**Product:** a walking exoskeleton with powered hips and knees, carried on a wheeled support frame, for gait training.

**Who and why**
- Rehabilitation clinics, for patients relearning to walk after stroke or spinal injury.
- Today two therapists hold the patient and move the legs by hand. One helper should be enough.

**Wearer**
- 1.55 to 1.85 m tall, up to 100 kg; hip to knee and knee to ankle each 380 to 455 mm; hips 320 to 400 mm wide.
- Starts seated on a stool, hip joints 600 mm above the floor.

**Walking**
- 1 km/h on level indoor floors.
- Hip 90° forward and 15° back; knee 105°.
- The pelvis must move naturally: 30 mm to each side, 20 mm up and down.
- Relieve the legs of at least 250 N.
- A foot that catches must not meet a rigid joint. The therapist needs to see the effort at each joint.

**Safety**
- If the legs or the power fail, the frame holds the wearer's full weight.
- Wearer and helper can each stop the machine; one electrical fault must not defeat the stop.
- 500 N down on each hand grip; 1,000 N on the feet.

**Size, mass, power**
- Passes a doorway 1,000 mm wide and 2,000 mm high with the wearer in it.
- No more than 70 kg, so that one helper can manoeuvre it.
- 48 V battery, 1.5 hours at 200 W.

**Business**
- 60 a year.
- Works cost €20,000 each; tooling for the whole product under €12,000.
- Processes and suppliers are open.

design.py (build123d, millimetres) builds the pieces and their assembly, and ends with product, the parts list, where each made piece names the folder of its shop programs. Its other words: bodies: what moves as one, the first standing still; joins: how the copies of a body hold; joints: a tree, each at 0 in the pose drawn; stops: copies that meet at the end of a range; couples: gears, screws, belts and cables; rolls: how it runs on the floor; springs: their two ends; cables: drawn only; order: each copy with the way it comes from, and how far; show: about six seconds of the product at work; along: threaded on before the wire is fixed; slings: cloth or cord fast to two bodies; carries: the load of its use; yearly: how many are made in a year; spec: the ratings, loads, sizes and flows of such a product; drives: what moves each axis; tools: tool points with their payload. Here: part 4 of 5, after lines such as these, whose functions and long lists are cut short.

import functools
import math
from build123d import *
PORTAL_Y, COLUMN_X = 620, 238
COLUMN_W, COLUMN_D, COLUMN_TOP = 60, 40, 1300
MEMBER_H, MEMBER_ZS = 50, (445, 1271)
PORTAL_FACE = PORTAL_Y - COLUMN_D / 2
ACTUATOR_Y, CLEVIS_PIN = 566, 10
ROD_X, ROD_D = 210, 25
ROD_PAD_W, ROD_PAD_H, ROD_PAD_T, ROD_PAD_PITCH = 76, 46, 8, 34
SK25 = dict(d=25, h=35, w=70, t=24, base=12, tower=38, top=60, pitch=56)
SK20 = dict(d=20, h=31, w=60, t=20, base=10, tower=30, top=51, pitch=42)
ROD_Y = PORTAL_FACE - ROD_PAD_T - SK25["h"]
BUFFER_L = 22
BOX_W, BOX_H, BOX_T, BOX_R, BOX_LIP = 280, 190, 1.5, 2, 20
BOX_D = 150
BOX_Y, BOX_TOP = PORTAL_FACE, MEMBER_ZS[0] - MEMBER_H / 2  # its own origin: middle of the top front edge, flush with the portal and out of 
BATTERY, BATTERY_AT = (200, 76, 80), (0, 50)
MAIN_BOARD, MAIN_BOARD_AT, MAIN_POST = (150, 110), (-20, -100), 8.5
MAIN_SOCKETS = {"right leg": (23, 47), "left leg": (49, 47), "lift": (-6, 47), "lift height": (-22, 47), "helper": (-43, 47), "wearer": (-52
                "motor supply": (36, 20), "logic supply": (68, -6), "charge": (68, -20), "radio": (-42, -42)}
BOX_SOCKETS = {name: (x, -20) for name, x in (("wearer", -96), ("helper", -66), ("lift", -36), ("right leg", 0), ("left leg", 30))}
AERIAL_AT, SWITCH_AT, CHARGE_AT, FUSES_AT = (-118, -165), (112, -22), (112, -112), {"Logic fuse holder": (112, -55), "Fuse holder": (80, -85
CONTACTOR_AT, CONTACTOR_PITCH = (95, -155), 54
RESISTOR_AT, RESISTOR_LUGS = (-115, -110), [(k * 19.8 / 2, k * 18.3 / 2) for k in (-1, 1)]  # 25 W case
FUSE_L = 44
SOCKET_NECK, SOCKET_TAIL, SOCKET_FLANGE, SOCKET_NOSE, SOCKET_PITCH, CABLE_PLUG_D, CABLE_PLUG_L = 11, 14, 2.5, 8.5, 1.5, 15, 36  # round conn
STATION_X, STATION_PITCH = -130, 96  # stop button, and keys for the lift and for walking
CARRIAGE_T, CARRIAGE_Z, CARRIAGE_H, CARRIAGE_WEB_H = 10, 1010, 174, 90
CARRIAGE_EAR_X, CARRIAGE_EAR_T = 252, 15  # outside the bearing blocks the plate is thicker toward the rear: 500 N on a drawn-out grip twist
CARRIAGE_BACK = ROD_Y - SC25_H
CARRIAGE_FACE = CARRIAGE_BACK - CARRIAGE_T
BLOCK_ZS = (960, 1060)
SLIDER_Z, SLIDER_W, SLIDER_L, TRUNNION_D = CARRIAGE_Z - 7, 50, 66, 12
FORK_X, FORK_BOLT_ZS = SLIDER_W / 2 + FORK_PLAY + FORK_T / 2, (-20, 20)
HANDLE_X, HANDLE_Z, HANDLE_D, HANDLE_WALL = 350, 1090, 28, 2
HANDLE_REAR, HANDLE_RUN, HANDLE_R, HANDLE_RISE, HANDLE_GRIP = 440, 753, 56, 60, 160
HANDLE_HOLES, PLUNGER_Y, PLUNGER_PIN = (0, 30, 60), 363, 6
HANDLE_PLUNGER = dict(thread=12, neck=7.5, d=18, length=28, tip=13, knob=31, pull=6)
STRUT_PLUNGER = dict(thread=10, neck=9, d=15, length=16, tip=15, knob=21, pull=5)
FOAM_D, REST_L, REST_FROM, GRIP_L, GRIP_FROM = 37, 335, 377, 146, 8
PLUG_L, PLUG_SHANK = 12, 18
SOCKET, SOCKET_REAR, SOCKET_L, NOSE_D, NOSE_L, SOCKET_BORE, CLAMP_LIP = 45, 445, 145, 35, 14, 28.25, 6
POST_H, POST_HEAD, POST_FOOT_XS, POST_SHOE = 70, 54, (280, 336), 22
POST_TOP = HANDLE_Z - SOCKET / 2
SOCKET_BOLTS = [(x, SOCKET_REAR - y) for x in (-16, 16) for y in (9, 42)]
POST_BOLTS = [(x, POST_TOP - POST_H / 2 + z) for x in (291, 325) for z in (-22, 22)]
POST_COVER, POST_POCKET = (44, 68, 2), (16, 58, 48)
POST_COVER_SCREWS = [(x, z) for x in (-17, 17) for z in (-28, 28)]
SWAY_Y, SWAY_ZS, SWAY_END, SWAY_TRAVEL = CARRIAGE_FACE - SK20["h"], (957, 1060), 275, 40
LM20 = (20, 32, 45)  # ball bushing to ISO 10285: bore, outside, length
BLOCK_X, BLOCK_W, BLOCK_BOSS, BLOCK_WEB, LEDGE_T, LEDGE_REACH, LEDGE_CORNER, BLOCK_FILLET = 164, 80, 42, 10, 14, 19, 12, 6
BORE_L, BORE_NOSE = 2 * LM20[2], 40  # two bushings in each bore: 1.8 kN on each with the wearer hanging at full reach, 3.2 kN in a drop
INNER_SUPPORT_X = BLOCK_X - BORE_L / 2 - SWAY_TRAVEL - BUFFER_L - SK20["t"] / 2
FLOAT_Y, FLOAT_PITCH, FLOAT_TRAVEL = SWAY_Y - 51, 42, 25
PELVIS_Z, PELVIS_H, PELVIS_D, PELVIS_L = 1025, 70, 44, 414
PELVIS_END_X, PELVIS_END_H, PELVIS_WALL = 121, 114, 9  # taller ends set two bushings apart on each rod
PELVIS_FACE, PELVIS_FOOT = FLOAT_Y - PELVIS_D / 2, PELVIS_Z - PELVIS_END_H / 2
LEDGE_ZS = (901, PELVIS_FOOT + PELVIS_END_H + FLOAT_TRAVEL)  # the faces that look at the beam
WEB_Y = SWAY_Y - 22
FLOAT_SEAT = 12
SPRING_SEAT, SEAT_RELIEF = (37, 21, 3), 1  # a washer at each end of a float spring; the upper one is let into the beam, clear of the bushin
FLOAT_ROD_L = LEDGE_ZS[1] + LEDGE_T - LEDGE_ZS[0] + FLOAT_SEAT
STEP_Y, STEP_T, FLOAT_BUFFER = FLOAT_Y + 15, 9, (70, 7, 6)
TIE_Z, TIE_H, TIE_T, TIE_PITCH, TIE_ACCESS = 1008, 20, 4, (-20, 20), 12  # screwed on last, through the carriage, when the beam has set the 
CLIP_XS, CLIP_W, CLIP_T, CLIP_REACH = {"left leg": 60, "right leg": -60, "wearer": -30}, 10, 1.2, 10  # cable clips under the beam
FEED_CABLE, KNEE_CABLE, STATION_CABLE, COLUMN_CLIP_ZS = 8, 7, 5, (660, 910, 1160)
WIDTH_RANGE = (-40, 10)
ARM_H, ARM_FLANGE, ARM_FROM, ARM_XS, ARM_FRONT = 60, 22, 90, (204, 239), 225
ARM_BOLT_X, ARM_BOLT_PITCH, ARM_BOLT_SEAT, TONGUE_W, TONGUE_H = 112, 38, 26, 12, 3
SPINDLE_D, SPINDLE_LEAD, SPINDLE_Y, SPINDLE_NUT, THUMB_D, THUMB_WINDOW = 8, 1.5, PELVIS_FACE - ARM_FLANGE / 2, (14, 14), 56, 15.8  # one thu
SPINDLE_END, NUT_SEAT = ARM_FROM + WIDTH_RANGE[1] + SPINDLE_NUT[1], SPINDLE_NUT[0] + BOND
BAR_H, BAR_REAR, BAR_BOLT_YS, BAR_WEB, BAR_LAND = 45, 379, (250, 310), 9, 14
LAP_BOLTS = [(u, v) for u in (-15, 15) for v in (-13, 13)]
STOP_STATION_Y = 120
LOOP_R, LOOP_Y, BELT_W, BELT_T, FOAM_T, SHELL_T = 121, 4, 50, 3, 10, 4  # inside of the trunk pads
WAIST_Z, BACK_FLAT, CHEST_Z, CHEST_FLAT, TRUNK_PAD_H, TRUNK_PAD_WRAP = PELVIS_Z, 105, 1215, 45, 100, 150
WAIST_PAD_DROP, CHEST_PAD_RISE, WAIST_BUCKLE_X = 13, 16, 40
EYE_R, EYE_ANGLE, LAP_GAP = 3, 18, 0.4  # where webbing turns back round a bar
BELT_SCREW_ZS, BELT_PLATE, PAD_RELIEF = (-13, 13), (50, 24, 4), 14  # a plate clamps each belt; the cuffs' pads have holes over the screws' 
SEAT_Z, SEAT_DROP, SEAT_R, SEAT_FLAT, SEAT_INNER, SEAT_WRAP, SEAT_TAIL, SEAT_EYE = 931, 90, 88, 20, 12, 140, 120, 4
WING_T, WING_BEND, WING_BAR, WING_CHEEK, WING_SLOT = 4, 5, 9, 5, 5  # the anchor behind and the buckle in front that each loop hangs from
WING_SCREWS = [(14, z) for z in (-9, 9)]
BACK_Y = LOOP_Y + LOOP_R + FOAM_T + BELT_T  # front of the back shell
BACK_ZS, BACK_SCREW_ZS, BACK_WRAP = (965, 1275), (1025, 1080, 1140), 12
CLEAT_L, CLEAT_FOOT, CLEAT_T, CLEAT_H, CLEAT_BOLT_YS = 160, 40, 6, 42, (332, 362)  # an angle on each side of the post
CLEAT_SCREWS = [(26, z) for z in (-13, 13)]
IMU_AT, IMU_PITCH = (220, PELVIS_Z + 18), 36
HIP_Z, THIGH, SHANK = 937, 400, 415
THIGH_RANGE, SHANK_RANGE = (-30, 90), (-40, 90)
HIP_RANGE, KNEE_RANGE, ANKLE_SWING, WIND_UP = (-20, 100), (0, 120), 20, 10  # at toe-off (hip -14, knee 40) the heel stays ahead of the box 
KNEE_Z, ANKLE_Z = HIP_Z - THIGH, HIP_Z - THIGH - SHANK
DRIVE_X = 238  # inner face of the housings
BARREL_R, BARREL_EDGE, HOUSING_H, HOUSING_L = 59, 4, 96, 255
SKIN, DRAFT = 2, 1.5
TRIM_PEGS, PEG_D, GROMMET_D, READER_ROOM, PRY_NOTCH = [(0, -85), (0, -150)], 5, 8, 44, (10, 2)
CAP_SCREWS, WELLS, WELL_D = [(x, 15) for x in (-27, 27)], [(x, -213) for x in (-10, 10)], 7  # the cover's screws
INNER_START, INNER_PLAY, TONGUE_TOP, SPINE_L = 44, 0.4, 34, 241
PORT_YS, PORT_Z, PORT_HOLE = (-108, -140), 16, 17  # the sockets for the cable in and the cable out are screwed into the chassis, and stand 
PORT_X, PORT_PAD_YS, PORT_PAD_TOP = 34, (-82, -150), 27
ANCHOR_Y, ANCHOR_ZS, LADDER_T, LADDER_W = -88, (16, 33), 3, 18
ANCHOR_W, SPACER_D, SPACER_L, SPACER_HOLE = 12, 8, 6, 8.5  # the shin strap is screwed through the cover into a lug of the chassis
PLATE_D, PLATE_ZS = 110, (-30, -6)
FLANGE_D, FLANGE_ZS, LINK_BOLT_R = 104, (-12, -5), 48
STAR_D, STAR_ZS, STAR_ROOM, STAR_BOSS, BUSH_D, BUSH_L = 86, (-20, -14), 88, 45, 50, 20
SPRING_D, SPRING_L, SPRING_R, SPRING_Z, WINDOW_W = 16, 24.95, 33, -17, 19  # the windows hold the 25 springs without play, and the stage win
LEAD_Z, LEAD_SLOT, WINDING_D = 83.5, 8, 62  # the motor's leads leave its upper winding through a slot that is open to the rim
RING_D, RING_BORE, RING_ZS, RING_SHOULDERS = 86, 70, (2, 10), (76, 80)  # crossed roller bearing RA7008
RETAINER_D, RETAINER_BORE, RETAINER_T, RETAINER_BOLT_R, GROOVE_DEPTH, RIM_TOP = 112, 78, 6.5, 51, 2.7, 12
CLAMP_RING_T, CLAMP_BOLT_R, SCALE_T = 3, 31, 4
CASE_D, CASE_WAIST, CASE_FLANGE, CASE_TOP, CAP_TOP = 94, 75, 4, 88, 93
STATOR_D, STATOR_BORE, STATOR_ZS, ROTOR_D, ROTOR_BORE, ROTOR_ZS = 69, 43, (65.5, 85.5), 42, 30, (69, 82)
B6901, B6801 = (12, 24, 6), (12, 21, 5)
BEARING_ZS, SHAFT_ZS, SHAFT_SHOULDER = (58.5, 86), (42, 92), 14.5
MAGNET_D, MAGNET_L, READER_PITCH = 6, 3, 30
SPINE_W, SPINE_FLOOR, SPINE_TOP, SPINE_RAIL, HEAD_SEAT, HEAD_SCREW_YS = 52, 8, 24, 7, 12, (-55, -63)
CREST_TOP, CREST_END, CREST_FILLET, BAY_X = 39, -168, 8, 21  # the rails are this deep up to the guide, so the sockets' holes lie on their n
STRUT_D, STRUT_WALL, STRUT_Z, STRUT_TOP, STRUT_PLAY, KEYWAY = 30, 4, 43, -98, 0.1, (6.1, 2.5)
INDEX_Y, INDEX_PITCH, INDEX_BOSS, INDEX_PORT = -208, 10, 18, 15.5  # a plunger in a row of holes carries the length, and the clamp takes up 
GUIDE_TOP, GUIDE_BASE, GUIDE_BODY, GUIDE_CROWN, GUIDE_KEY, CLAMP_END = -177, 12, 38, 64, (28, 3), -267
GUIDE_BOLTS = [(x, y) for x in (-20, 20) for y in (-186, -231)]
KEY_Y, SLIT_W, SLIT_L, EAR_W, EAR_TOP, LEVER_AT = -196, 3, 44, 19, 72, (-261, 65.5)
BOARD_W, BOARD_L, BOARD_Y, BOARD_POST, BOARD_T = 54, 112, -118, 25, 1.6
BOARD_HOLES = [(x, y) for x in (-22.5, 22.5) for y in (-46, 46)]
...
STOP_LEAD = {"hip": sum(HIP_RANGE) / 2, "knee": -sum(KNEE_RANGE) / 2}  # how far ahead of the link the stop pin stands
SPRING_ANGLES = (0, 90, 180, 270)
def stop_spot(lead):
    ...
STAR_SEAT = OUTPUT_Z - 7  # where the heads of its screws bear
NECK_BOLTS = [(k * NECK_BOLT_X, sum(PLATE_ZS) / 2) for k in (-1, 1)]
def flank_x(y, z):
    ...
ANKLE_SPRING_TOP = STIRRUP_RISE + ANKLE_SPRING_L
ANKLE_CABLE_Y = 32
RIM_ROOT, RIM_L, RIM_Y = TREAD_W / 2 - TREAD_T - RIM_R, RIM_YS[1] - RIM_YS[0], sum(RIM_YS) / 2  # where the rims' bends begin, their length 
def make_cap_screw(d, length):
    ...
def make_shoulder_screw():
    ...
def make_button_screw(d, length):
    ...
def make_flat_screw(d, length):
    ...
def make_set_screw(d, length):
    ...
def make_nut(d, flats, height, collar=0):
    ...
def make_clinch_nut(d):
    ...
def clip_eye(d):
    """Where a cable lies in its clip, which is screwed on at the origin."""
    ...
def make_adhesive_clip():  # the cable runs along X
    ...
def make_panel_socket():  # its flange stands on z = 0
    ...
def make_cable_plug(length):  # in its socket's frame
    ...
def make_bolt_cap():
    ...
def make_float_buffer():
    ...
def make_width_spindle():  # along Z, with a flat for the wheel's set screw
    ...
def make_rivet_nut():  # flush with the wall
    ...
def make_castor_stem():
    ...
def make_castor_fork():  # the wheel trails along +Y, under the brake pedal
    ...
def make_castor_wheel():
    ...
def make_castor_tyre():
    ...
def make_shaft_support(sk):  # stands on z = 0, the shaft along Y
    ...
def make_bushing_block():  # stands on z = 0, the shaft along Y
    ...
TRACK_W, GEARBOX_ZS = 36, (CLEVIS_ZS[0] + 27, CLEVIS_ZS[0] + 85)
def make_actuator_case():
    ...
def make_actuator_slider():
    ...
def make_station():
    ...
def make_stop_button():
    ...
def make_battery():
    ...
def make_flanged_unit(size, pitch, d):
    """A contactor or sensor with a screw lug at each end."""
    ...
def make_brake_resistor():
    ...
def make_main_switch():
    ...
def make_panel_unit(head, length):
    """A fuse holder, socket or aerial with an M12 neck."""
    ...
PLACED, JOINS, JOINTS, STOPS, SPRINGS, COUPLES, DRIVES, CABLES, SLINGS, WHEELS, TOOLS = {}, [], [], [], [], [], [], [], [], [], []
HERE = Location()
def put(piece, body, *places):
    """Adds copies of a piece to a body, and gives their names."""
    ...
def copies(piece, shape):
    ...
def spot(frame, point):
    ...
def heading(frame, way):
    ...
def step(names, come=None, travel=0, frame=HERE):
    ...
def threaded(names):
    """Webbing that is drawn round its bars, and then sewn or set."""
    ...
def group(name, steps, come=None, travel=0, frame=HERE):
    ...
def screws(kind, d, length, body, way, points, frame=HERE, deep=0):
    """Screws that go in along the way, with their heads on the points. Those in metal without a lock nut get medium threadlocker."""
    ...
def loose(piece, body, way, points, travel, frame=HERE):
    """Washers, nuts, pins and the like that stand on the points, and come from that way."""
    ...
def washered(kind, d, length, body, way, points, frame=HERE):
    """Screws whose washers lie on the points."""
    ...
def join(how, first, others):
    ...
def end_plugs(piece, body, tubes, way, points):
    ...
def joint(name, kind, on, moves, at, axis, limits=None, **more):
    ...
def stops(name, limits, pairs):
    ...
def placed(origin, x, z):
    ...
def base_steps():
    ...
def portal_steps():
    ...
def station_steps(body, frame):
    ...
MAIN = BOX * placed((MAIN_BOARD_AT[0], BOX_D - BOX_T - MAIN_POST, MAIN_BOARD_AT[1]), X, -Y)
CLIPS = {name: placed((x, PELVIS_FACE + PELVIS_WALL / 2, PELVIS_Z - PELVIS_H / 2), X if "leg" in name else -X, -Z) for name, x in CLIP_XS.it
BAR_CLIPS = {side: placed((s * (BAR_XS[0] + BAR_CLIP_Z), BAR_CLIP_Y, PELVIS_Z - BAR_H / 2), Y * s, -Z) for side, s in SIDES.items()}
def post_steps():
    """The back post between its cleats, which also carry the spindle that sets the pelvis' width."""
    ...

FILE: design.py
def sway_steps():
    rods = put("Sway rod", "carriage", *[along((-SWAY_END, SWAY_Y, z), X) for z in SWAY_ZS])
    supports = [put("Inner support" if abs(x) == INNER_SUPPORT_X else "Sway support", "carriage", *[placed((x, CARRIAGE_FACE, z), Z, -Y) for z in SWAY_ZS]) for x in SUPPORT_XS]
    JOINS.extend([support, bar, "clamp"] for pair in supports for support, bar in zip(pair, rods))
    lower, upper = ([step([bar]), step([right], -X, SWAY_END), step([left], X, SWAY_END)] for bar, right, left in zip(rods, *supports[1:3]))
    inner, blocks, buffers, landings, built = BLOCK_X - BORE_L / 2, [], [], [], []
    for s in (1, -1):
        at = lambda x, z=SWAY_ZS[1]: along((s * x, SWAY_Y, z), X * s)
        buffers += put("Sway buffer", "carriage", at(inner - SWAY_TRAVEL - BUFFER_L))
        blocks += put("Sway block", "sway", Pos(s * BLOCK_X, 0, 0))
        near, far = (put("Sway bushing", "sway", *[at(x, z) for z in SWAY_ZS]) for x in (inner, BLOCK_X))
        landings += put("Float buffer", "sway", Pos(s * BLOCK_X, STEP_Y + FLOAT_BUFFER[1] / 2 + 0.5, STEP_TOP))
        seats = put("Washer M20", "sway", *[Pos(s * BLOCK_X + x, FLOAT_Y, LEDGE_ZS[0]) for x in FLOAT_XS])
        join("press", rods[1], buffers[-1:])
        join("glue", blocks[-1], near + far + seats + landings[-1:])  # retaining compound, and the buffer's own adhesive
        upper.append(step(buffers[-1:], X * s, SWAY_END))
        built.append([step(blocks[-1:]), step(near, -X * s, LM20[2] + 5), step(far, X * s, LM20[2] + 5), step(seats, Z, 5), step(landings[-1:], Z, 5)])
    reach = SWAY_END - inner + 5
    steps = built[0] + group("lower sway rod", lower, -X, reach) + group("upper sway rod", upper, -X, reach) + group("right sway block", built[1], -X, reach)
    for s, ends in ((1, supports[-1]), (-1, supports[0])):
        steps += [step(ends, X * s, 25), end_plugs("Sway rod plug", "carriage", rods, X * s, [(s * SWAY_END, SWAY_Y, z) for z in SWAY_ZS])]
    steps = group("sway stage", steps, -Y, 40) + [screws("Cap", 6, 20, "carriage", Y, [(x, CARRIAGE_FACE - SK20["base"], z) for x, z in SUPPORT_SCREWS])]
    beam = put("Pelvis beam", "pelvis", Pos(0, FLOAT_Y, PELVIS_Z))
    lower, upper = (put("Float bushing", "pelvis", *[Pos(x, FLOAT_Y, PELVIS_FOOT + z) for x, in FLOAT_RODS]) for z in (SPRING_SEAT[2] + SEAT_RELIEF, PELVIS_END_H - LM20[2]))
    seats = put("Washer M20", "pelvis", *[Pos(x, FLOAT_Y, PELVIS_FOOT) for x, in FLOAT_RODS])
    join("glue", beam[0], lower + upper + seats)  # retaining compound
    steps += group("pelvis beam", [
        step(beam), step(lower, -Z, LM20[2] + 9), step(upper, Z, LM20[2] + 5), step(seats, -Z, 5), *group("back post", post_steps(), -Y, 25),
        screws("Cap", 6, 16, "pelvis", Y, [(x, PELVIS_FACE - CLEAT_T, PELVIS_Z + z) for x, z in both_sides(CLEAT_SCREWS)]),
        step(put("Leg cable clip", "pelvis", CLIPS["left leg"], CLIPS["right leg"]) + put("Station cable clip", "pelvis", CLIPS["wearer"]), -Z, 5),
        screws("Button", 4, 8, "pelvis", Z, [spot(clip, (0, 0, 2 * CLIP_T)) for clip in CLIPS.values()])], -Y, 60)
    foot, back = LEDGE_ZS[0] + SPRING_SEAT[2], WEB_Y + BLOCK_WEB
    springs = put("Float spring", "sway", *[Pos(x, FLOAT_Y, foot) for x, in FLOAT_RODS])
    SPRINGS.extend({"copy": c, "from": ["sway", [x, FLOAT_Y, foot]], "to": ["pelvis", [x, FLOAT_Y, PELVIS_FOOT]]} for c, (x,) in zip(springs, FLOAT_RODS))
    guides = loose("Float rod", "sway", Z, [(x, FLOAT_Y, LEDGE_ZS[0] - FLOAT_SEAT) for x, in FLOAT_RODS], FLOAT_ROD_L + 5)
    steps += [step(springs, -Y, 45), guides,
              *[end_plugs("Sway rod plug", "sway", guides["put"], Z * k, [(x, FLOAT_Y, z) for x, in FLOAT_RODS]) for k, z in ((-1, LEDGE_ZS[0] - FLOAT_SEAT), (1, LEDGE_ZS[1] + LEDGE_T))],
              screws("Set", 6, 8, "sway", Y, [(x, FLOAT_Y - LM20[0] / 2 - 8, z) for x, in FLOAT_RODS for z in (LEDGE_ZS[1] + LEDGE_T / 2, LEDGE_ZS[0] - FLOAT_SEAT / 2)]),
              step(put("Tie bar", "sway", placed((0, back, TIE_Z), X, Y)), X, 2 * SWAY_END), screws("Cap", 6, 12, "sway", -Y, [(x, back + TIE_T, z) for x, z in TIE_SCREWS], deep=CARRIAGE_BACK - back)]
    joint("sway", "slide", "carriage", "sway", (0, SWAY_Y, SWAY_ZS[1]), X, (-SWAY_TRAVEL, SWAY_TRAVEL), holds_by="load")
    stops("sway", (-SWAY_TRAVEL, SWAY_TRAVEL), [[blocks[0], buffers[0]], [blocks[1], buffers[1]]])
    joint("float", "slide", "sway", "pelvis", (0, FLOAT_Y, PELVIS_Z), Z, (-FLOAT_TRAVEL, FLOAT_TRAVEL))
    stops("float", (-FLOAT_TRAVEL, FLOAT_TRAVEL), [[beam[0], landings[0]], [beam[0], blocks[0]]])
    return steps


def lift_steps():
    steps = [step(put("Carriage plate", "carriage", placed((0, CARRIAGE_BACK, CARRIAGE_Z), X, -Y))),
             step(put("Bushing block", "carriage", *[placed((s * ROD_X, CARRIAGE_BACK, z), X, Y) for s in (1, -1) for z in BLOCK_ZS]), Y, 10),
             screws("Flat", 8, 25, "carriage", Y, [(x, CARRIAGE_FACE, z) for x, z in BLOCK_SCREWS]),
             step(put("Lift fork", "carriage", *[placed((s * FORK_X, ACTUATOR_Y, SLIDER_Z), Y, X) for s in (1, -1)]), Y, 10),
             screws("Flat", 6, 25, "carriage", Y, [(x, CARRIAGE_FACE, z) for x, z in FORK_BOLTS])]
    steps += sway_steps()
    steps += [step(put("Handle post", "carriage", *[Pos(0, 0, POST_TOP - POST_H / 2) * Rot(0, turn, 0) for turn in (0, 180)]), -Y, 10),
              screws("Cap", 8, 30, "carriage", -Y, [(x, CARRIAGE_FACE + CARRIAGE_EAR_T, z) for x, z in both_sides(POST_BOLTS)])]
    for s in (1, -1):
        cover = placed((s * HANDLE_X, SOCKET_REAR - POST_HEAD, POST_TOP - POST_H / 2), X, -Y)
        steps += [step(put("Post cover", "carriage", cover), -Y, 5), screws("Button", 3, 6, "carriage", -Z, level(POST_COVER_SCREWS, POST_COVER[2]), cover)]
    rods = put("Lift rod", "frame", *[Pos(s * ROD_X, ROD_Y, MEMBER_ZS[0] - SK25["t"] / 2) for s in (1, -1)])
    buffers = put("Lift buffer", "frame", *[Pos(s * ROD_X, ROD_Y, MEMBER_ZS[0] + SK25["t"] / 2) for s in (1, -1)])
    supports = [put("Lift support", "frame", *[placed((s * ROD_X, PORTAL_FACE - ROD_PAD_T, z), -X * s, -Y) for s in (1, -1)]) for z in MEMBER_ZS]
    for k in (0, 1):
        join("clamp", rods[k], [supports[0][k], supports[1][k]])
        join("press", rods[k], [buffers[k]])
    steps += [step(rods, Z, 700), step(buffers, -Z, 55), step(supports[0], -Z, 30), step(supports[1], Z, 30)]
    steps += [end_plugs("Lift rod plug", "frame", rods, Z * k, [(s * ROD_X, ROD_Y, z + k * SK25["t"] / 2) for s in (1, -1)]) for k, z in zip((-1, 1), MEMBER_ZS)]
    bolts = [(s * ROD_X + k * SK25["pitch"] / 2, PORTAL_FACE - ROD_PAD_T - SK25["base"], z) for s in (1, -1) for k in (-1, 1) for z in MEMBER_ZS]
    return group("lift", steps, -Y, 80) + [screws("Cap", 6, 18, "frame", Y, bolts)]


def index_plunger(piece, sizes, body, name, seat):
    """Its case and its pin, which the spring inside it holds in."""
    catch, pull = put(piece + " case", body, seat) + put(piece + " pin", name, seat), (0, sizes["pull"])
    joint(name, "slide", body, name, spot(seat, (0, 0, 0)), heading(seat, Z), pull, holds_by=catch)
    stops(name, pull, [catch] * 2)
    return catch


def handle_steps(side):
    s, handle, plunger = SIDES[side], side + " handlebar", side + " plunger"
    rear = Pos(s * HANDLE_X, HANDLE_REAR, HANDLE_Z)
    bend, (run, rise) = math.radians(HANDLE_RISE), polar(1, HANDLE_RISE)
    grip = rear * along((0, -HANDLE_RUN - HANDLE_R * math.sin(bend), HANDLE_R * (1 - math.cos(bend))), Vector(0, -run, rise))
    socket = put("Handle socket", "carriage", placed((s * HANDLE_X, SOCKET_REAR, HANDLE_Z), X, -Y))
    clamp = put("Handle clamp", "carriage", placed((s * HANDLE_X, SOCKET_REAR - SOCKET_L, HANDLE_Z), X * s, -Y))
    bar = put("Handlebar", handle, rear)
    rest, sleeve = put("Rest sleeve", handle, rear * along((0, -REST_FROM, 0), -Y)), put("Grip sleeve", handle, grip * Pos(0, 0, GRIP_FROM))
    plug, seat = put("Grip plug", handle, grip * Pos(0, 0, HANDLE_GRIP)), Pos(s * HANDLE_X, PLUNGER_Y, HANDLE_Z + SOCKET / 2)
    catch = index_plunger("Plunger", HANDLE_PLUNGER, "carriage", plunger, seat)
    join("clamp", clamp[0], socket)
    join("glue", bar[0], rest + sleeve + plug)
    joint(handle, "slide", "carriage", handle, rear.position, -Y, (0, SOCKET_L + NOSE_L), holds_by=clamp + bar, comes_out=True, after={plunger: HANDLE_PLUNGER["pull"]})  # used at its three holes
    return [step(socket, Z, 10), screws("Cap", 6, 80, "carriage", Z, [(s * HANDLE_X + x, y, POST_TOP - POST_H) for x, y in SOCKET_BOLTS]), step(clamp, -Y, NOSE_L + 4),
            *group(handle, [step(bar), step(rest, Y, REST_FROM + REST_L + 5), step(sleeve, Z, HANDLE_GRIP, grip), step(plug, Z, PLUG_SHANK + 4, grip),
                                   end_plugs("Handlebar plug", handle, bar, Y, [(s * HANDLE_X, HANDLE_REAR, HANDLE_Z)])], -Y, SOCKET_L + NOSE_L + CLAMP_LIP + 5),
            step(catch, Z, 16)]


def belt_clamp(body, place, length):
    """A plate on the belt at that place, whose +Z looks at the wearer, and its two screws."""
    return [step(put("Belt plate", body, place), Z, 8, place), screws("Flat", 5, length, body, -Z, [(x, 0, BELT_PLATE[2]) for x in BELT_SCREW_ZS], place)]


def seat_steps(side):
    """One leg's loop, between the anchor that it is sewn to and its buckle."""
    s, bracket = SIDES[side], side + " hip bracket"
    wings = [placed((s * BAR_XS[0], 0, SEAT_Z), Y * k, -X * s) for k in (1, -1)]
    anchor, buckle, loop = put("Strap anchor", bracket, wings[0]), put("Seat buckle", bracket, wings[1]), put(side.title() + " seat strap", bracket, SEAT_PLACES[side])
    join("tie", loop[0], anchor + buckle)  # an eye of webbing round each bar
    return [step(anchor + buckle, -X * s, 10), *[screws("Flat", 5, 12, bracket, -Z, level(WING_SCREWS, WING_T), at) for at in wings]], loop


def trunk_steps():
    facing, front, lining = lambda x, y, z: placed((x, y, z), X, -Y), 2 * LOOP_Y - BACK_Y - EYE_R, BAR_XS[0] - BELT_T
    shell, belt = put("Back shell", "pelvis", facing(0, BACK_Y + SHELL_T, sum(BACK_ZS) / 2)), put("Chest belt", "pelvis", facing(0, BACK_Y, CHEST_Z))
    pad, buckle = put("Chest pad", "pelvis", facing(0, BACK_Y - BELT_T, CHEST_Z + CHEST_PAD_RISE)), put("Buckle", "pelvis", facing(0, front, CHEST_Z))
    join("glue", belt[0], pad)  # all pads hold by hook-and-loop tape, and come off for washing
    fitted, loops = zip(*map(seat_steps, SIDES))
    steps = [*fitted[0], *fitted[1], *map(threaded, loops), step(shell, -Y, 10), screws("Flat", 5, 16, "pelvis", Y, [(0, BACK_Y, z) for z in BACK_SCREW_ZS])]
    catch, halves, pads, clamps = put("Buckle", "pelvis", facing(WAIST_BUCKLE_X, front, WAIST_Z)), [], [], []
    for side, s in SIDES.items():
        bracket, wrap = side + " hip bracket", lambda x, z: placed((s * x, LOOP_Y, z), -Y, -X * s)
        halves += put(side.title() + " waist belt", bracket, wrap(BAR_XS[0], WAIST_Z))
        pads += put("Waist pad", bracket, wrap(lining, WAIST_Z - WAIST_PAD_DROP))
        clamps += belt_clamp(bracket, placed((s * lining, 0, WAIST_Z), Z, -X * s), 16)
        SLINGS.append([halves[-1], bracket, "pelvis"])
        join("glue", halves[-1], pads[-1:])  # hook-and-loop tape
    steps += group("waist belt", [step(catch), threaded(halves[:1]), threaded(halves[1:])], Z, 280) + clamps
    for z in BELT_SCREW_ZS:
        steps += belt_clamp("pelvis", facing(0, BACK_Y - BELT_T, WAIST_Z + z), 20)
    behind = [Vector(x, BACK_Y + SHELL_T, z) for x, z in WAIST_SCREWS]
    steps += [loose("Washer M5", "pelvis", Y, behind, 12), loose("Lock nut M5", "pelvis", Y, [at + Y * WASHER[5][2] for at in behind], 12), step(pads, Z, 340)]
    steps += group("chest belt", [step(buckle), threaded(belt)], -Y, 40)
    return steps + belt_clamp("pelvis", placed((0, BACK_Y - BELT_T, CHEST_Z), Z, -Y), 20) + [step(pad, Z, TRUNK_PAD_H)]


def drive_frame(s, z):
    return placed((s * DRIVE_X, 0, z), Y * s, X * s)


def drive_steps(side, name, z, link, body, slide):
    """One drive with its link plate, strut and cuff. link is the body above it, body its housing's, slide its strut's."""
    s, hip = SIDES[side], name == "hip"
    frame, axis, label = drive_frame(s, z), -X if hip else X, f"{side} {name}"
    output, rotor = label + " output", label + " rotor"
    one = lambda piece, on, dz=0: put(piece, on, frame * Pos(0, 0, dz))
    come = lambda names, way, travel: step(names, way, travel, frame)
    fix = lambda kind, d, length, on, way, points, dz, deep=0: screws(kind, d, length, on, way, level(points, dz), frame, deep)

    boss, bush, retainer = one("Output hub" if hip else "Knee hub", link), one("Star bush", link, FLANGE_ZS[0]), one("Bearing retainer", body)
    rings = one("Joint bearing inner", link, RING_ZS[0]) + one("Joint bearing outer", body, RING_ZS[0])
    dowels = put("Dowel 6x20", link, *[frame * Pos(x, y, FLANGE_ZS[0] - 13) for x, y in DOWELS])
    pin = put("Stop pin", link, frame * Pos(*stop_spot(s * STOP_LEAD[name]), FLANGE_ZS[0]))
    join("press", boss[0], bush + dowels + pin + rings[:1])  # polymer bushes are sold oversize and drawn as fitted
    scale = RING_ZS[1] + CLAMP_RING_T
    cartridge = [step(boss), come(bush, Z, BUSH_L + 4), come(dowels, -Z, 10), come(pin, -Z, 14), come(retainer, Z, 18), come(rings, Z, 12), come(one("Clamp ring", link, RING_ZS[1]), Z, 5),
                 come(one("Encoder ring", link, scale), Z, 5), fix("Cap", 4, 14, link, -Z, CLAMP_BOLTS, scale + SCALE_T)]
    steps = [step(one("Drive chassis", body)), *group(label + " hub", cartridge, -Z, 22, frame), fix("Cap", 4, 16, body, -Z, RETAINER_BOLTS, RIM_TOP, 32),
             come(one("Encoder head", body), Z, 36), fix("Cap", 3, 12, body, -Z, [(0, y) for y in HEAD_SCREW_YS], HEAD_SEAT + 6)]
    ports = [frame * placed((s * PORT_X, y, PORT_Z), Y, X * s) for y in PORT_YS]
    steps.append(come(put("Bus socket", body, *ports), X * s, SOCKET_TAIL + 2))

    reducer = one("Reducer case", body) + one("Flexspline", output) + one("Wave generator", rotor)
    case, stator, magnets, shaft, magnet = one("Motor housing", body), one("Stator", body, STATOR_ZS[0]), one("Rotor", rotor, ROTOR_ZS[0]), one("Rotor shaft", rotor), one("Encoder magnet", rotor, SHAFT_ZS[1] + 0.5 - MAGNET_L)
    bearings = [one(f"Bearing {n} inner", rotor, dz) + one(f"Bearing {n} outer", body, dz) for n, dz in zip((6901, 6801), BEARING_ZS)]
    join("glue", case[0], stator)  # retaining compound
    join("glue", shaft[0], magnets + magnet)
    join("press", shaft[0], [b[0] for b in bearings])
    spindle = [step(shaft), come(magnets, Z, 28), come(magnet, Z, 5), come(bearings[0], -Z, 26), come(bearings[1], Z, 10)]
    motor = [step(case), come(stator, Z, 26), *group(label + " spindle", spindle, Z, 50, frame), come(one("Wave washer", body, BEARING_ZS[1] + B6801[2]), Z, 5), come(one("Motor cap", body), Z, 10)]
    steps += [come(reducer, Z, 26), *group(label + " motor", motor, Z, 18, frame), fix("Flat", 5, 60, body, -Z, REDUCER_BOLTS, CAP_TOP), fix("Cap", 4, 10, rotor, Z, [(0, 0)], SHAFT_ZS[0] - 3, 55),
              come(one("Motor encoder", body, CAP_TOP), Z, 5), fix("Cap", 3, 8, body, -Z, READER_SCREWS, CAP_TOP + 3)]

    star = one("Drive star", output)
    springs = put("Die spring", link, *[frame * Rot(0, 0, a) * along((SPRING_R, -SPRING_L / 2, SPRING_Z), Y) for a in SPRING_ANGLES])
    for copy, a in zip(springs, SPRING_ANGLES):
        ends = [spot(frame * Rot(0, 0, a), (SPRING_R, k * SPRING_L / 2, SPRING_Z)) for k in (-1, 1)]
        SPRINGS.append({"copy": copy, "from": [link, ends[0]], "to": [output, ends[1]], "window": True})
    steps += [come(star, -Z, 52), fix("Cap", 6, 16, output, Z, OUTPUT_BOLTS, STAR_SEAT, 36)]

    guide, tube = one("Strut guide", body), one("Thigh strut" if hip else "Shank strut", slide)
    key = fix("Cap", 6, 8, body, -Z, [(0, KEY_Y)], GUIDE_CROWN)
    board = frame * Pos(0, BOARD_Y, CREST_TOP + BOARD_POST)
    steps += [come(guide, Z, 8), fix("Cap", 5, 25, body, Z, GUIDE_BOLTS, RING_ZS[0] + 6, 6), come(tube, -Y, STRUT_TOP - CLAMP_END + 5), key,
              loose("Standoff M3x25", body, Z, level(BOARD_POSTS, CREST_TOP), 9, frame), come(put("Driver board", body, board), Z, 10), screws("Cap", 3, 6, body, -Z, level(BOARD_HOLES, BOARD_T), board)]

    cuff = THIGH_CUFF if hip else CALF_CUFF
    round_leg = lambda y, dz: placed((0, y, dz), -X * s, -Z)
    outer, trim = one(side.title() + " outer cover", body), one("Trim", body)
    grommets = loose("Trim grommet", body, Z, level(TRIM_PEGS, HOUSING_H), 6, frame)
    join("snap", outer[0], grommets["put"])
    join("press", trim[0], grommets["put"])
    loop = frame * round_leg(cuff["strap_y"], 0)
    strap = put("Thigh ratchet" if hip else "Shin ratchet", body, loop)
    lever = frame * placed((s * EAR_W / 2, *LEVER_AT), Z, X * s)
    steps += [*group(label + " cover", [step(outer), grommets], Z, 115, frame), fix("Button", 3, 8, body, -Z, CAP_SCREWS, HOUSING_H), fix("Button", 3, 8, body, -Z, WELLS, GUIDE_CROWN + SKIN, 28), come(trim, Z, 8)]
    anchors = lambda x: [(-s * x, ANCHOR_Y, dz) for dz in ANCHOR_ZS]
    if hip:
        blanks = loose("Hole plug", body, -X * s, [(-s * (flank_x(ANCHOR_Y, dz) + 0.25), ANCHOR_Y, dz) for dz in ANCHOR_ZS], 5, frame)
        join("press", outer[0], blanks["put"])
        steps += [blanks, come(put("Bus plug", body, *ports), X * s, 14)]
    else:
        steps += [loose("Strap spacer", body, -X * s, anchors(PORT_X), 8, frame), {"put": strap, "path": [heading(frame, -4 * s * X), heading(frame, -60 * Z)]},
                  *washered("Button", 4, 20, body, X * s, anchors(PORT_X + SPACER_L + LADDER_T), frame), come(put("Bus plug", body, ports[0]) + put("Terminator plug", body, ports[1]), X * s, 14)]
    catch = index_plunger("Strut plunger", STRUT_PLUNGER, body, label + " plunger", frame * along((s * SPINE_W / 2, INDEX_Y, STRUT_Z), X * s))
    steps += [come(catch, X * s, 26), come(one("Inner cover", body), -Z, TONGUE_TOP + 4), come(put("Clamp lever", body, lever), X * s, 34), loose("Lock nut M5", body, -X * s, [(-s * EAR_W / 2, *LEVER_AT)], 9, frame)]

    shell = put("Thigh shell" if hip else "Calf shell", body, frame * round_leg(cuff["y"], 0))
    pad = put("Thigh pad" if hip else "Shin pad", body, frame * round_leg(cuff["y"], -CUFF_T))
    ends = [loop * cuff_end(cuff, way) for way in cuff["ends"]]
    nuts = [step(put("Clinch nut M4", body, end * Pos(0, 0, CUFF_T)), Z, 5, end) for end in ends]
    join("press", shell[0], [nut["put"][0] for nut in nuts])
    join("glue", shell[0], pad)  # hook-and-loop tape
    steps += [*group(label + " cuff", [step(shell), *nuts], -Y, 200, frame), *washered("Button", 5, 12, body, Z, level(CUFF_SCREWS, -CUFF_T), frame), *[come(strap, -Y, 120)] * hip]
    steps += [*[screws("Button", 4, 8, body, Z, [(0, 0, -LADDER_T)], end) for end in ends], come(pad, -Y, 210)]
    if not hip:
        lining = put("Calf pad", body, loop * Pos(0, 0, 2 * (cuff["r"] + CUFF_T)) * Rot(180, 0, 0))
        join("glue", strap[0], lining)  # hook-and-loop tape
        steps.append(come(lining, Y, 60))
    steps += [come(springs, -Z, 20), come(one("Hip plate" if hip else "Knee plate", link), -Z, 24), fix("Cap", 5, 20, link, Z, LINK_BOLTS[name], PLATE_ZS[0] + 5, 5)]

    centre, limits, length = spot(frame, (0, 0, 0)), HIP_RANGE if hip else KNEE_RANGE, f"{side} {'thigh' if hip else 'shank'} length"
    joint(label + " spring", "hinge", link, output, centre, axis, (-WIND_UP, WIND_UP), after={label: 30})  # it winds up at any angle clear of the hard stops
    stops(label + " spring", (-WIND_UP, WIND_UP), [[dowels[0], star[0]]] * 2)
    joint(label, "hinge", output, body, centre, axis, limits)
    stops(label, limits, [pin + retainer] * 2)
    joint(rotor, "hinge", body, rotor, spot(frame, (0, 0, ROTOR_ZS[0])), axis)
    COUPLES.append({"follows": rotor, "drive": label, "ratio": 100, "between": [reducer[2], reducer[1]], "unit": True})
    DRIVES.append({"joint": label, "by": stator + magnets, "rated": 48, "peak": 98, "speed": 200, "brake": False})
    travel = THIGH_RANGE if hip else SHANK_RANGE
    joint(length, "slide", body, slide, spot(frame, (0, CLAMP_END, STRUT_Z)), -Z, travel, holds_by=catch[1:] + tube, after={"lift": 100, label + " plunger": STRUT_PLUNGER["pull"]})  # the lift first raises the feet
    stops(length, travel, [key["put"] + tube] * 2)
    return steps


def cross_bolt(body, frame, s, half, y, z, length):
    return [screws("Button", 6, length, body, X * s, [(-s * half, y, z)], frame), loose("Lock nut M6", body, X * s, [(s * half, y, z)], 12, frame)]

def foot_steps(side):
    s, above, foot = SIDES[side], side + " ankle block", side + " foot"
    ankle, tread = placed((s * STRUT_X, 0, ANKLE_Z), Y * s, X * s), Pos(s * TREAD_X, 0, TREAD_Z)
    plate, insole = put("Foot plate", foot, tread), put("Insole", foot, tread * Pos(0, 0, TREAD_T))
    sole = put("Sole", foot, tread * Pos(0, 0, -SOLE_T / 2) * Rot(0, 0 if s > 0 else 180, 0))
    sensors = put("Foot sensor", foot, tread * Pos(0, 0, TREAD_T + FILM_T / 2) * Rot(0, 0 if s > 0 else 180, 0))
    arches = [[], []]
    for (name, (height, _, lean)), y in zip(ARCHES.items(), TAB_YS):
        upright = tread * Pos(0, y, TAB_SCREW_Z) * Rot(lean, 0, 0)
        for over, kind in enumerate(("strap", "flap")):
            arches[over] += put(f"{name.title()} {kind}", foot, upright * placed((s * BELT_T / 2, 0, height + BELT_T * (1 + over) - TAB_SCREW_Z), X * s, -Z))
    heel = put("Heel cup", foot, tread * placed((0, TREAD_YS[1] + BELT_T, STRAP_FOOT + HEEL_H / 2), X, -Y))
    strap = put("Ankle strap", foot, tread * placed((0, ANKLE_BAND_Y - BELT_T, STRAP_FOOT + HEEL_H - ANKLE_BAND / 2), X, Y))
    join("glue", plate[0], sole + insole + sensors)
    join("glue", heel[0], strap)  # hook-and-loop tape
    shoe = [step(plate), step(arches[0], Z, 30), step(arches[1], Z, 110), step(heel, Y, 40), *[one for k in (1, -1) for one in washered("Button", 4, 8, foot, X * k, [(-k * (TREAD_W / 2 + BELT_T), y, TAB_SCREW_Z) for y in TAB_YS], tread)]]
    stirrup, fork = put("Stirrup", foot, ankle), put("Ankle block", above, ankle)
    bushes = put("Ankle bush", foot, *[ankle * along((0, 0, k * STIRRUP_HEAD / 2), Z * k) for k in (1, -1)])
    pin = loose("Ankle pin", above, Z, [(0, 0, -PIN_L / 2)], PIN_L + 4, ankle)
    join("press", stirrup[0], bushes)
    join("press", fork[0], pin["put"])
    springs = put("Ankle spring", above, *[ankle * along((k * ANKLE_SPRING_Y, STIRRUP_RISE, 0), Y) for k in (-1, 1)])
    SPRINGS.extend({"copy": c, "from": [foot, spot(ankle, (k * ANKLE_SPRING_Y, STIRRUP_RISE, 0))], "to": [above, spot(ankle, (k * ANKLE_SPRING_Y, ANKLE_SPRING_TOP, 0))]} for c, k in zip(springs, (-1, 1)))
    joint(side + " ankle", "hinge", above, foot, spot(ankle, (0, 0, 0)), -X, (-ANKLE_SWING, ANKLE_SWING), after={"lift": 100})  # nothing locks it, the toe only needs room over the floor
    stops(side + " ankle", (-ANKLE_SWING, ANKLE_SWING), [stirrup + fork] * 2)
    TOOLS.append({"on": plate[0], "at": spot(tread, (0, 0, TREAD_T)), "payload_kg": 5})  # the share of a limp leg that hangs on the foot
    return [step(fork), step(springs, -Z, 68), *group(side + " stirrup", [step(stirrup), step(bushes[:1], Z, 13, ankle), step(bushes[1:], -Z, 13, ankle)], -Z, 40),
            pin, *group(side + " shoe", shoe, Z, 10), screws("Flat", 5, 12, foot, -Z, level(TREAD_SCREWS, TREAD_T), tread),
            step(sole, -Z, 14), step(sensors, Z, 3), {"put": insole, "path": [[0, 0, 28], [0, -300, 0]]}, step(strap, Z, 50)]


def leg_steps(side):
    s, bracket, thigh, knee, shank, ankle = SIDES[side], *(f"{side} {part}" for part in ("hip bracket", "thigh", "knee bracket", "shank", "ankle block"))
    arm = put("Hip arm", bracket, Pos(0, 0, PELVIS_Z) * Rot(0, 0 if s > 0 else 180, 0))
    seats = [(s * ARM_BOLT_X, PELVIS_FACE - ARM_FLANGE, PELVIS_Z + z) for z in ARM_BOLT_ZS]
    washers, bolts = washered("Cap", 8, 40, "pelvis", Y, seats)
    joint(side + " width", "slide", "pelvis", bracket, (s * ARM_BOLT_X, PELVIS_FACE, PELVIS_Z), X * s, WIDTH_RANGE, holds_by=[washers["put"][0], arm[0]])
    stops(side + " width", WIDTH_RANGE, [[bolts["put"][0], arm[0]]] * 2)
    bar = placed((s * BAR_XS[0], 0, PELVIS_Z), Y, X * s)
    nut = put("Width nut" if s > 0 else "Left-hand width nut", bracket, along((s * ARM_FROM, SPINDLE_Y, PELVIS_Z), X * s))
    join("glue", arm[0], nut)  # retaining compound
    COUPLES.append({"follows": side + " width", "drive": "width wheel", "ratio": SPINDLE_LEAD / 360, "between": [nut[0], "Width spindle-1"], "left": s < 0})
    built = [step(arm), step(nut, -X * s, SPINDLE_NUT[1] + 2), step(put("Side bar", bracket, bar), -Y, 115), screws("Button", 8, 20, bracket, -Z, [(y, 0, ARM_XS[1] - BAR_XS[0]) for y in BAR_BOLT_YS], bar)]
    steps = [{"group": side + " arm", "steps": built}, {"put": [f"@{side} arm"], "path": [[s * (SPINDLE_END - ARM_FROM + 3), 0, 0], [0, -20, 0]]}, washers, bolts]
    steps += [step(put("Leg cable clip", bracket, BAR_CLIPS[side]), -Z, 5), screws("Button", 4, 8, bracket, -Z, [(0, 0, 2 * CLIP_T)], BAR_CLIPS[side])]
    if s < 0:
        steps += station_steps(bracket, bar * Pos(STOP_STATION_Y, 0, BAR_T))
    frame = drive_frame(s, KNEE_Z)
    upper = drive_steps(side, "hip", HIP_Z, bracket, thigh, knee)
    lower = drive_steps(side, "knee", KNEE_Z, knee, shank, ankle)
    lower += [step(put("Strut foot", knee, frame), Z, 8), screws("Cap", 8, 20, knee, -Y, [(x, STRUT_FOOT_YS[1] - 8, z) for x, z in NECK_BOLTS], frame, 8)]
    leg = upper + group(side + " shank", lower, -Z, 42) + cross_bolt(knee, frame, s, COLLAR_D / 2, STRUT_BOLT_Y, STRUT_Z, 55)
    leg += group(side + " foot", foot_steps(side), -Z, 72) + cross_bolt(ankle, frame, s, ANKLE_D / 2, ANKLE_BOLT_Z - SHANK, STRUT_Z, 60)
    return steps + group(side + " leg", leg, -Y, 60) + [screws("Cap", 6, 16, bracket, -Z, level(LAP_BOLTS, BAR_T - 6), bar, 6)]


ORDER = base_steps() + portal_steps() + lift_steps() + handle_steps("left") + handle_steps("right") + leg_steps("left") + leg_steps("right") + trunk_steps()


# Battery, 48 V, 40 A and 60 A for ten seconds. A drive takes 6.1 A at its rating and 12 A at its peak; all four and the lift 26 A and 50 A.
# Motor rail, 48 V 30 A: battery, slow 30 A fuse, 60 A contactor, main board; from there a 15 A fuse and a hybrid cable to each leg, and the lift's H-bridge (2 A).
# Logic rail, 48 V 0.5 A: battery, 2 A fuse, main switch, main board, and a core of each leg cable. It stays on through a stop, so no encoder loses its count of turns.
# Stop, first channel: both stations' contacts lie between the logic rail and the contactor's coil.
# Stop, second channel: both stations' contacts feed the RUN core, from which alone each driver and the lift's H-bridge make their gates' 12 V. Either channel cuts the drives without a processor.
# Precharge: a transistor that the controller holds on for half a second, from the first channel through a fusible resistor; with it off the open contactor leaves the rail dead.
# Leg cable (48 V pair 2.5 mm2; logic, RUN and a CAN pair): box, hip, knee, plugged at each. CAN is one line from knee to knee, with 120 ohm in each knee's spare socket.
# Each driver: three phases (7 A, 14 A peak) and the winding's thermistor, a lead to the motor encoder and one to the joint encoder; a knee driver also reads its foot sensor.
# The lift's cable carries its motor and its potentiometer. The wearer's station passes 5 V and RS-485 on to the motion sensor. The brake resistor hangs on the main board's chopper.
# The therapist sets the gait on a tablet, over the main board's radio; a key on each station starts and ends it.
# The charge socket hangs on the battery's protection board, and its inhibit contact on the main board, which keeps the contactor open while charging.

def cable(d, *runs, finish="black rubber"):
    """Each run is a body, a frame, and points in it, each with the way that the cable takes there."""
    CABLES.append({"d": d, "finish": finish, "through": [[body, spot(frame, at), heading(frame, Vector(way).normalized())] for body, frame, *points in runs for at, way in points]})


PLUG_H, HEADER_H, SMALL_HEADER_H = 17.6, 9, 6  # over the board: where a lead leaves its plug, and where it enters the header
PIGTAIL = 3.5  # the flat lead from a panel socket to its board
BACK_WALL, MEMBER_TOP = BOX_Y + BOX_D, MEMBER_ZS[0] + MEMBER_H / 2


def main_socket(name, rise=SMALL_HEADER_H):
    return Vector(spot(MAIN, (*MAIN_SOCKETS[name], BOARD_T + rise)))


def terminal(at, depth, dx=0, dz=0):
    """On a part in the box's back wall, so far in."""
    return Vector(at[0] + dx, BACK_WALL - depth, BOX_TOP + at[1] + dz)


def from_box(name):
    """From its plug behind the box, and upward."""
    tip = terminal(BOX_SOCKETS[name], -CABLE_PLUG_L)
    return "frame", HERE, (tip, Y), (tip + Vector(0, 32, 36), Z)


def hanging(x, to, low=455):
    """Over the lower member and under the carriage at its lowest, with the slack that lets it rise."""
    over = MEMBER_TOP + 16
    return ("frame", HERE, ((x, 720, over + 6), -Y), ((x, 545, over), (0, -1, -0.2))), ("carriage", HERE, (((x + to) / 2, 445, low), ((to - x) / 200, -1, 0)), ((to, 365, 580), Z))


def clipped(name, d, s):
    """Up to its clip under the pelvis beam, and through it toward that side."""
    eye = Vector(spot(CLIPS[name], clip_eye(d)))
    return "pelvis", HERE, (eye + Vector(-45 * s, 0, -40), Z), (eye - X * s * CLIP_W / 2, X * s), (eye + X * s * CLIP_W, X * s)


def box_wiring():
    top, lane = BOX_TOP - BOX_H + BOX_T + BATTERY[2], BOX_Y + BATTERY_AT[1] + BATTERY[1] / 2 + 8
    inside = lambda d, *points, finish="red plastic": cable(d, ("frame", HERE, *points), finish=finish)
    (logic_fuse, fuse), black = FUSES_AT.values(), dict(finish="black rubber")
    motor, logic, charge = main_socket("motor supply", 12), main_socket("logic supply"), main_socket("charge")
    inside(4, ((fuse[0], 672, top), Z), (terminal(fuse, FUSE_L), Y))
    inside(4, (terminal(fuse, 30, 0, -5), -Z), ((fuse[0] + 3, lane, top - 20), -Z), (terminal(CONTACTOR_AT, 42, -10, 10), Y))
    inside(4, (terminal(CONTACTOR_AT, 42, 10, 10), -Y), ((98, lane - 2, top - 12), (-0.6, 0, 1)), ((48, lane - 2, motor.Z - 10), (-1, 0, 0.4)), (motor + X * 3.6, Y))
    inside(4, ((motor.X - 3.6, 672, top), Z), (motor - X * 3.6, Y), **black)
    inside(2.5, ((94, 672, top), Z), (terminal(logic_fuse, FUSE_L), Y))
    inside(2.5, (terminal(logic_fuse, 34, 0, 5), Z), (terminal(SWITCH_AT, 17, 2), Y))
    inside(2.5, (terminal(SWITCH_AT, 17, -2), -Y), ((85, 708, 385), (-1, 0, -1)), (logic + Vector(6, -24, 22), (-0.3, 0, -1)), (logic, Y))
    inside(4, ((BATTERY[0] / 2, 672, top - 17), X), (terminal(CHARGE_AT, 40, 6, -4), Y), (terminal(CHARGE_AT, 18), Y), **black)
    inside(2.5, (terminal(CHARGE_AT, 15, -5), -X), (charge + Vector(16, -18, 2), -X), (charge, Y), **black)
    coil, chopper, radio = main_socket("coil"), main_socket("resistor", HEADER_H), main_socket("radio", 3)
    inside(3, (coil, -Y), ((coil.X + 26, lane + 6, coil.Z - 20), (1, 0, -0.5)), (terminal(CONTACTOR_AT, 46, -50), X), (terminal(CONTACTOR_AT, 36, -20), X), **black)
    inside(3, (chopper, -Y), (chopper + Vector(-15, -22, 8), -X), (terminal(RESISTOR_AT, 16, 0, 6), Y), **black)
    inside(1.5, (radio, -Y), (radio + Vector(-28, -22, -12), -X), (terminal(AERIAL_AT, SOCKET_TAIL), Y), **black)
    for name, socket in [(name, name) for name in BOX_SOCKETS] + [("lift", "lift height")]:
        tail, plug = terminal(BOX_SOCKETS[name], SOCKET_TAIL), main_socket(socket, HEADER_H if socket == "lift" or "leg" in name else SMALL_HEADER_H)
        middle = (tail + plug) / 2
        inside(PIGTAIL, (tail, -Y), ((middle.X, lane + 8, middle.Z), (plug.X - tail.X, 0, plug.Z - tail.Z)), (plug, Y), **black)
    motor_back = Vector(-125, ACTUATOR_Y + 28, sum(GEARBOX_ZS) / 2)
    cable(STATION_CABLE, from_box("lift"), ("frame", HERE, (motor_back + Vector(25, 130, -15), (-0.4, -1, 0.3)), (motor_back, -Y)))
    rear, head = PORTAL_Y + COLUMN_D / 2, MEMBER_ZS[1] + MEMBER_H / 2 + 16
    flank = COLUMN_W / 2 + 4 - COLUMN_X
    cable(STATION_CABLE, from_box("helper"), ("frame", HERE, ((flank + 30, rear + 50, MEMBER_TOP + 60), (-0.6, -1, 1)), *[((flank, PORTAL_Y, z), Z) for z in (COLUMN_CLIP_ZS[0] - 40, COLUMN_CLIP_ZS[-1] + 20)],
                                              ((flank + 12, rear + 22, head - 62), (0.3, 0.5, 1)), ((STATION_X - 36, rear + 34, head - 4), X), ((STATION_X, rear + 1, head), -Y)))
    station = Vector(-BAR_XS[1] - 16, STOP_STATION_Y + STATION_PITCH / 2 - 8, PELVIS_Z)
    cable(STATION_CABLE, from_box("wearer"), *hanging(-70, 45, 480), clipped("wearer", STATION_CABLE, -1), ("right hip bracket", HERE, ((-130, 385, 935), (-1, -1, -0.3)), ((-250, 310, 975), (-0.4, -1, 1)), (station + Vector(0, 70, 8), -Y), (station + Z * 8, -Y)))
    cable(3, ("right hip bracket", HERE, (station + Vector(-6, 0, -10), Y), (station + Vector(0, 50, -40), -Z), ((-170, 230, 935), X)),
          ("pelvis", HERE, ((-60, 235, 960), (1, 0, 1)), ((-13, IMU_AT[0], PELVIS_Z - 12), Z), ((-13, IMU_AT[0], IMU_AT[1] - 7), Z)))


def driver_socket(name, rise=PLUG_H):
    x, y = BOARD_SOCKETS[name]
    return Vector(x, BOARD_Y + y, CREST_TOP + BOARD_POST + BOARD_T + rise)


def drive_wiring(body, frame, s):
    reader, head, side = CAP_TOP + 1.6, HEAD_SEAT + 3, BOARD_W / 2 + 3.5
    motor, rotor, joint_angle = driver_socket("motor"), driver_socket("rotor angle", 6), driver_socket("joint angle", 6)
    cable(2.5, (body, frame, ((0, -WINDING_D / 2, LEAD_Z), -Y), ((0, -CASE_D / 2, LEAD_Z), -Y), (motor + Vector(3, 7.5, 7.5), -Y), (motor + X * 4, -Z), (driver_socket("motor", HEADER_H) + X * 4, -Z)))
    cable(2.5, (body, frame, ((0, -19, reader), -Y), ((0, -50, reader), -Y), ((-2, -64, reader - 5), (-0.3, -1, -0.3)), ((-14, -116, reader - 7), (-0.4, -1, 0)), (rotor, -Z)))
    cable(2.5, (body, frame, ((0, HEAD_SCREW_YS[1] - 5, head), -Y), ((12, -84, head + 14), (0.5, -0.6, 1)), ((22, -100, 47), (1, -1.5, 0.4)), ((side, -122, 52), (0, -1, 1)), ((side + 1, joint_angle.Y - 15, joint_angle.Z - 2), Z),
                (joint_angle + Vector(4, -8, 9), (-1, 2, 0)), (joint_angle, -Z)))
    for y, name in zip(PORT_YS, ("bus in", "bus out")):  # across the trough, up past the strut and over the board's edge
        plug, middle = driver_socket(name), (y + driver_socket(name).Y) / 2
        cable(PIGTAIL, (body, frame, ((s * (PORT_X - SOCKET_TAIL), y, PORT_Z), -X * s), ((0, y, PORT_Z), -X * s), ((-s * 18, y, 35), Z), ((-s * 20, y, 44), (-0.8 * s, 0, 1)), ((-s * side, middle, 57), (0, (plug.Y - y) / 50, 1)),
                        ((-s * side, plug.Y, plug.Z - 5), Z), ((-s * 17, plug.Y, plug.Z + 8), X * s), (plug - X * s * 6, -Z), (driver_socket(name, HEADER_H) - X * s * 6, -Z)))


def leg_wiring(side):
    s, bracket, thigh, shank = SIDES[side], side + " hip bracket", side + " thigh", side + " shank"
    hip, knee = drive_frame(s, HIP_Z), drive_frame(s, KNEE_Z)
    inlet, outlet = ((s * (PORT_X + CABLE_PLUG_L), y, PORT_Z) for y in PORT_YS)
    eye = Vector(spot(BAR_CLIPS[side], clip_eye(FEED_CABLE)))
    cable(FEED_CABLE, from_box(side + " leg"), *hanging(45 * s, 20 * s), clipped(side + " leg", FEED_CABLE, s),
          (bracket, HERE, ((s * 140, 400, 925), (s, -0.7, -0.9)), ((s * 205, 305, 885), (0.4 * s, -1, 0.2)), (eye + Y * 45, -Y), (eye - Y * CLIP_W, -Y), (eye + Vector(3 * s, -45, -38), -Z)),
          (thigh, HERE, ((s * 244, 180, 905), (0, 1, -0.3)), ((s * 247, 240, 845), -Z), ((s * 250, 180, 795), -Y)), (thigh, hip, (inlet, -X * s)))
    cable(KNEE_CABLE, (thigh, hip, (outlet, X * s)), (thigh, HERE, ((s * 272, 140, 700), (0.2 * s, 0.5, -1)), ((s * 298, 285, 510), (0, 0.35, -1))), (shank, HERE, ((s * 280, 225, 420), (-0.3 * s, -1, -0.1))), (shank, knee, (inlet, -X * s)))
    drive_wiring(thigh, hip, s)
    drive_wiring(shank, knee, s)
    foot, edge, bolt, rim = driver_socket("foot", 6), BOARD_W / 2 + 4, ANKLE_BOLT_Z - SHANK, TREAD_X + TREAD_W / 2
    cable(2.5, (shank, knee, (foot, Z), (foot + Vector(-2, 10, 9), Y), ((-edge, -120, 64), (0, 0.5, -1)), *[((-STRUT_D / 2, y, 55), Y) for y in (-98, -64)],
                ((-5, -51, 47), (5, 0, -4)), ((5, -64, STRUT_Z - 4), -Y)),  # the loop for the shank's length lies between the board's standoffs, so that it pays out freely
          (side + " ankle block", knee, ((0, STRUT_TOP - 10, STRUT_Z), -Y), ((0, bolt + 25, STRUT_Z + 4), -Y), ((0, bolt, STRUT_Z + 4.6), -Y), ((0, ANKLE_FLOOR - SHANK - 2, STRUT_Z + 3), (0, -1, -0.3)),
           ((0, ANKLE_CABLE_Y - SHANK - 1, STRUT_Z - 8), -Z), ((0, ANKLE_CABLE_Y - SHANK - 1, STRUT_Z - ANKLE_W / 2 - 2), -Z)),
          (side + " foot", HERE, ((s * 248, SENSOR_TAIL_Y - 5, ANKLE_Z - 15), -Z), ((s * (rim + 13), SENSOR_TAIL_Y - 3, TREAD_Z + 34), (-0.3 * s, 0.2, -1)), ((s * (rim - 2), SENSOR_TAIL_Y, TREAD_Z + SENSOR_HOLE_Z), (-s, 0, -0.6)),
           ((s * (TREAD_X + RIM_ROOT - 2), SENSOR_TAIL_Y, TREAD_Z + TREAD_T + 1.8), (-s, 0, -1.5))))


box_wiring()
leg_wiring("left")
leg_wiring("right")


if __name__ == "__main__":
    assembly = Compound(children=[
        *copies("Cross beam", make_cross_beam()),  # Cross beam
        *copies("Base rail", make_base_rail()),  # Base rail
        *copies("Castor boss", make_castor_boss()),  # Castor boss
        *copies("Beam pad", make_beam_pad()),  # Beam pad
        *copies("Rail cap", make_rail_cap()),  # Rail cap
        *copies("Castor stem", make_castor_stem()),  # Castor stem
        *copies("Castor fork", make_castor_fork()),  # Castor fork
        *copies("Castor wheel", make_castor_wheel()),  # Castor wheel
        *copies("Castor tyre", make_castor_tyre()),  # Castor tyre
        *copies("Column foot", make_column_foot()),  # Column foot
        *copies("Column", make_column()),  # Column
        *copies("Column sleeve", make_column_sleeve()),  # Column sleeve
        *copies("Lower member", make_lower_member()),  # Lower member
        *copies("Top member", make_top_member()),  # Top member
        *copies("Lift lug", make_lift_lug()),  # Lift lug
        *copies("Column cap", make_column_cap()),  # Column cap
        *copies("Push handle", make_push_handle()),  # Push handle
        *copies("Push plug", make_push_plug()),  # Push plug
        *copies("Washer M10", make_sleeve(*WASHER[10])),  # Washer M10
        *copies("Cap screw M10x20", make_cap_screw(10, 20)),  # Cap screw M10x20
        *copies("Bolt cap", make_bolt_cap()),  # Bolt cap
        *copies("Rivet nut", make_rivet_nut()),  # Rivet nut
        *copies("Rod pad", make_rod_pad()),  # Rod pad
        *copies("Cap screw M5x16", make_cap_screw(5, 16)),  # Cap screw M5x16
        *copies("Actuator case", make_actuator_case()),  # Actuator case
        *copies("Actuator slider", make_actuator_slider()),  # Actuator slider
        *copies("Shoulder screw", make_shoulder_screw()),  # Shoulder screw
        *copies("Adhesive clip", make_adhesive_clip()),  # Adhesive clip
        *copies("Stop station", make_station()),  # Stop station
        *copies("Stop button", make_stop_button()),  # Stop button
        *copies("Cap screw M5x12", make_cap_screw(5, 12)),  # Cap screw M5x12
        *copies("Box body", make_box_body()),  # Box body
        *copies("Box cover", make_box_cover()),  # Box cover
        *copies("Main switch", make_main_switch()),  # Main switch
        *copies("Clinch nut M4", make_clinch_nut(4)),  # Clinch nut M4
        *copies("Clinch nut M3", make_clinch_nut(3)),  # Clinch nut M3
        *copies("Clinch standoff M3x10", make_sleeve(CLINCH[3][0], 3, MAIN_POST + BOX_T)),  # Clinch standoff M3x10
        *copies("Main board", make_main_board()),  # Main board
        *copies("Cap screw M3x6", make_cap_screw(3, 6)),  # Cap screw M3x6
        *copies("Contactor", make_flanged_unit((40, 40, 40), CONTACTOR_PITCH, 4)),  # Contactor
        *copies("Brake resistor", make_brake_resistor()),  # Brake resistor
        *copies("Button screw M4x12", make_button_screw(4, 12)),  # Button screw M4x12
        *copies("Lock nut M4", make_nut(4, 7, 3.2, 1.8)),  # Lock nut M4
        *copies("Fuse holder", make_panel_unit(12, FUSE_L)),  # Fuse holder
        *copies("Logic fuse holder", make_panel_unit(12, FUSE_L)),  # Logic fuse holder
        *copies("Aerial", make_panel_unit(30, SOCKET_TAIL)),  # Aerial
        *copies("Bus socket", make_panel_socket()),  # Bus socket
        *copies("Signal socket", make_panel_socket()),  # Signal socket
        *copies("Bus plug", make_cable_plug(CABLE_PLUG_L)),  # Bus plug
        *copies("Signal plug", make_cable_plug(CABLE_PLUG_L)),  # Signal plug
        *copies("Terminator plug", make_cable_plug(CABLE_PLUG_L - 12)),  # Terminator plug
        *copies("Charge socket", make_panel_unit(4, 18)),  # Charge socket
        *copies("Panel nut", make_nut(12, 15, 3)),  # Panel nut
        *copies("Cap screw M5x10", make_cap_screw(5, 10)),  # Cap screw M5x10
        *copies("Button screw M4x6", make_button_screw(4, 6)),  # Button screw M4x6
        *copies("Battery", make_battery()),  # Battery
        *copies("Button screw M5x10", make_button_screw(5, 10)),  # Button screw M5x10
        *copies("Battery door", make_battery_door()),  # Battery door
        *copies("Carriage plate", make_carriage_plate()),  # Carriage plate
        *copies("Bushing block", make_bushing_block()),  # Bushing block
        *copies("Flat screw M8x25", make_flat_screw(8, 25)),  # Flat screw M8x25
        *copies("Lift fork", make_lift_fork()),  # Lift fork
        *copies("Flat screw M6x25", make_flat_screw(6, 25)),  # Flat screw M6x25
        *copies("Sway rod", make_sway_rod()),  # Sway rod
        *copies("Inner support", make_shaft_support(SK20)),  # Inner support
        *copies("Sway buffer", make_sleeve(40, LM20[0] - 0.5, BUFFER_L)),  # Sway buffer
        *copies("Sway block", make_sway_block()),  # Sway block
        *copies("Sway bushing", make_sleeve(LM20[1], LM20[0] + 0.04, LM20[2])),  # Sway bushing
        *copies("Tie bar", make_tie_bar()),  # Tie bar
        *copies("Float buffer", make_float_buffer()),  # Float buffer
        *copies("Cap screw M6x12", make_cap_screw(6, 12)),  # Cap screw M6x12
        *copies("Pelvis beam", make_pelvis_beam()),  # Pelvis beam
        *copies("Float bushing", make_sleeve(LM20[1], LM20[0] + 0.04, LM20[2])),  # Float bushing
        *copies("Washer M20", make_sleeve(*SPRING_SEAT)),  # Washer M20
        *copies("Back post", make_back_post()),  # Back post
        *copies("Post cleat", make_post_cleat()),  # Post cleat
        *copies("Cap screw M8x35", make_cap_screw(8, 35)),  # Cap screw M8x35
        *copies("Lock nut M8", make_nut(8, 13, 6.8, 2.4)),  # Lock nut M8
        *copies("Width spindle", make_width_spindle()),  # Width spindle
        *copies("Width wheel", make_width_wheel()),  # Width wheel
        *copies("Set screw M5x20", make_set_screw(5, 20)),  # Set screw M5x20
        *copies("Width nut", make_sleeve(SPINDLE_NUT[0], SPINDLE_D, SPINDLE_NUT[1])),  # Width nut
        *copies("Left-hand width nut", make_sleeve(SPINDLE_NUT[0], SPINDLE_D, SPINDLE_NUT[1])),  # Left-hand width nut
        *copies("Cap screw M6x20", make_cap_screw(6, 20)),  # Cap screw M6x20
        *copies("Motion sensor", make_flanged_unit((26, 14, 10), IMU_PITCH, 3)),  # Motion sensor
        *copies("Cap screw M3x10", make_cap_screw(3, 10)),  # Cap screw M3x10
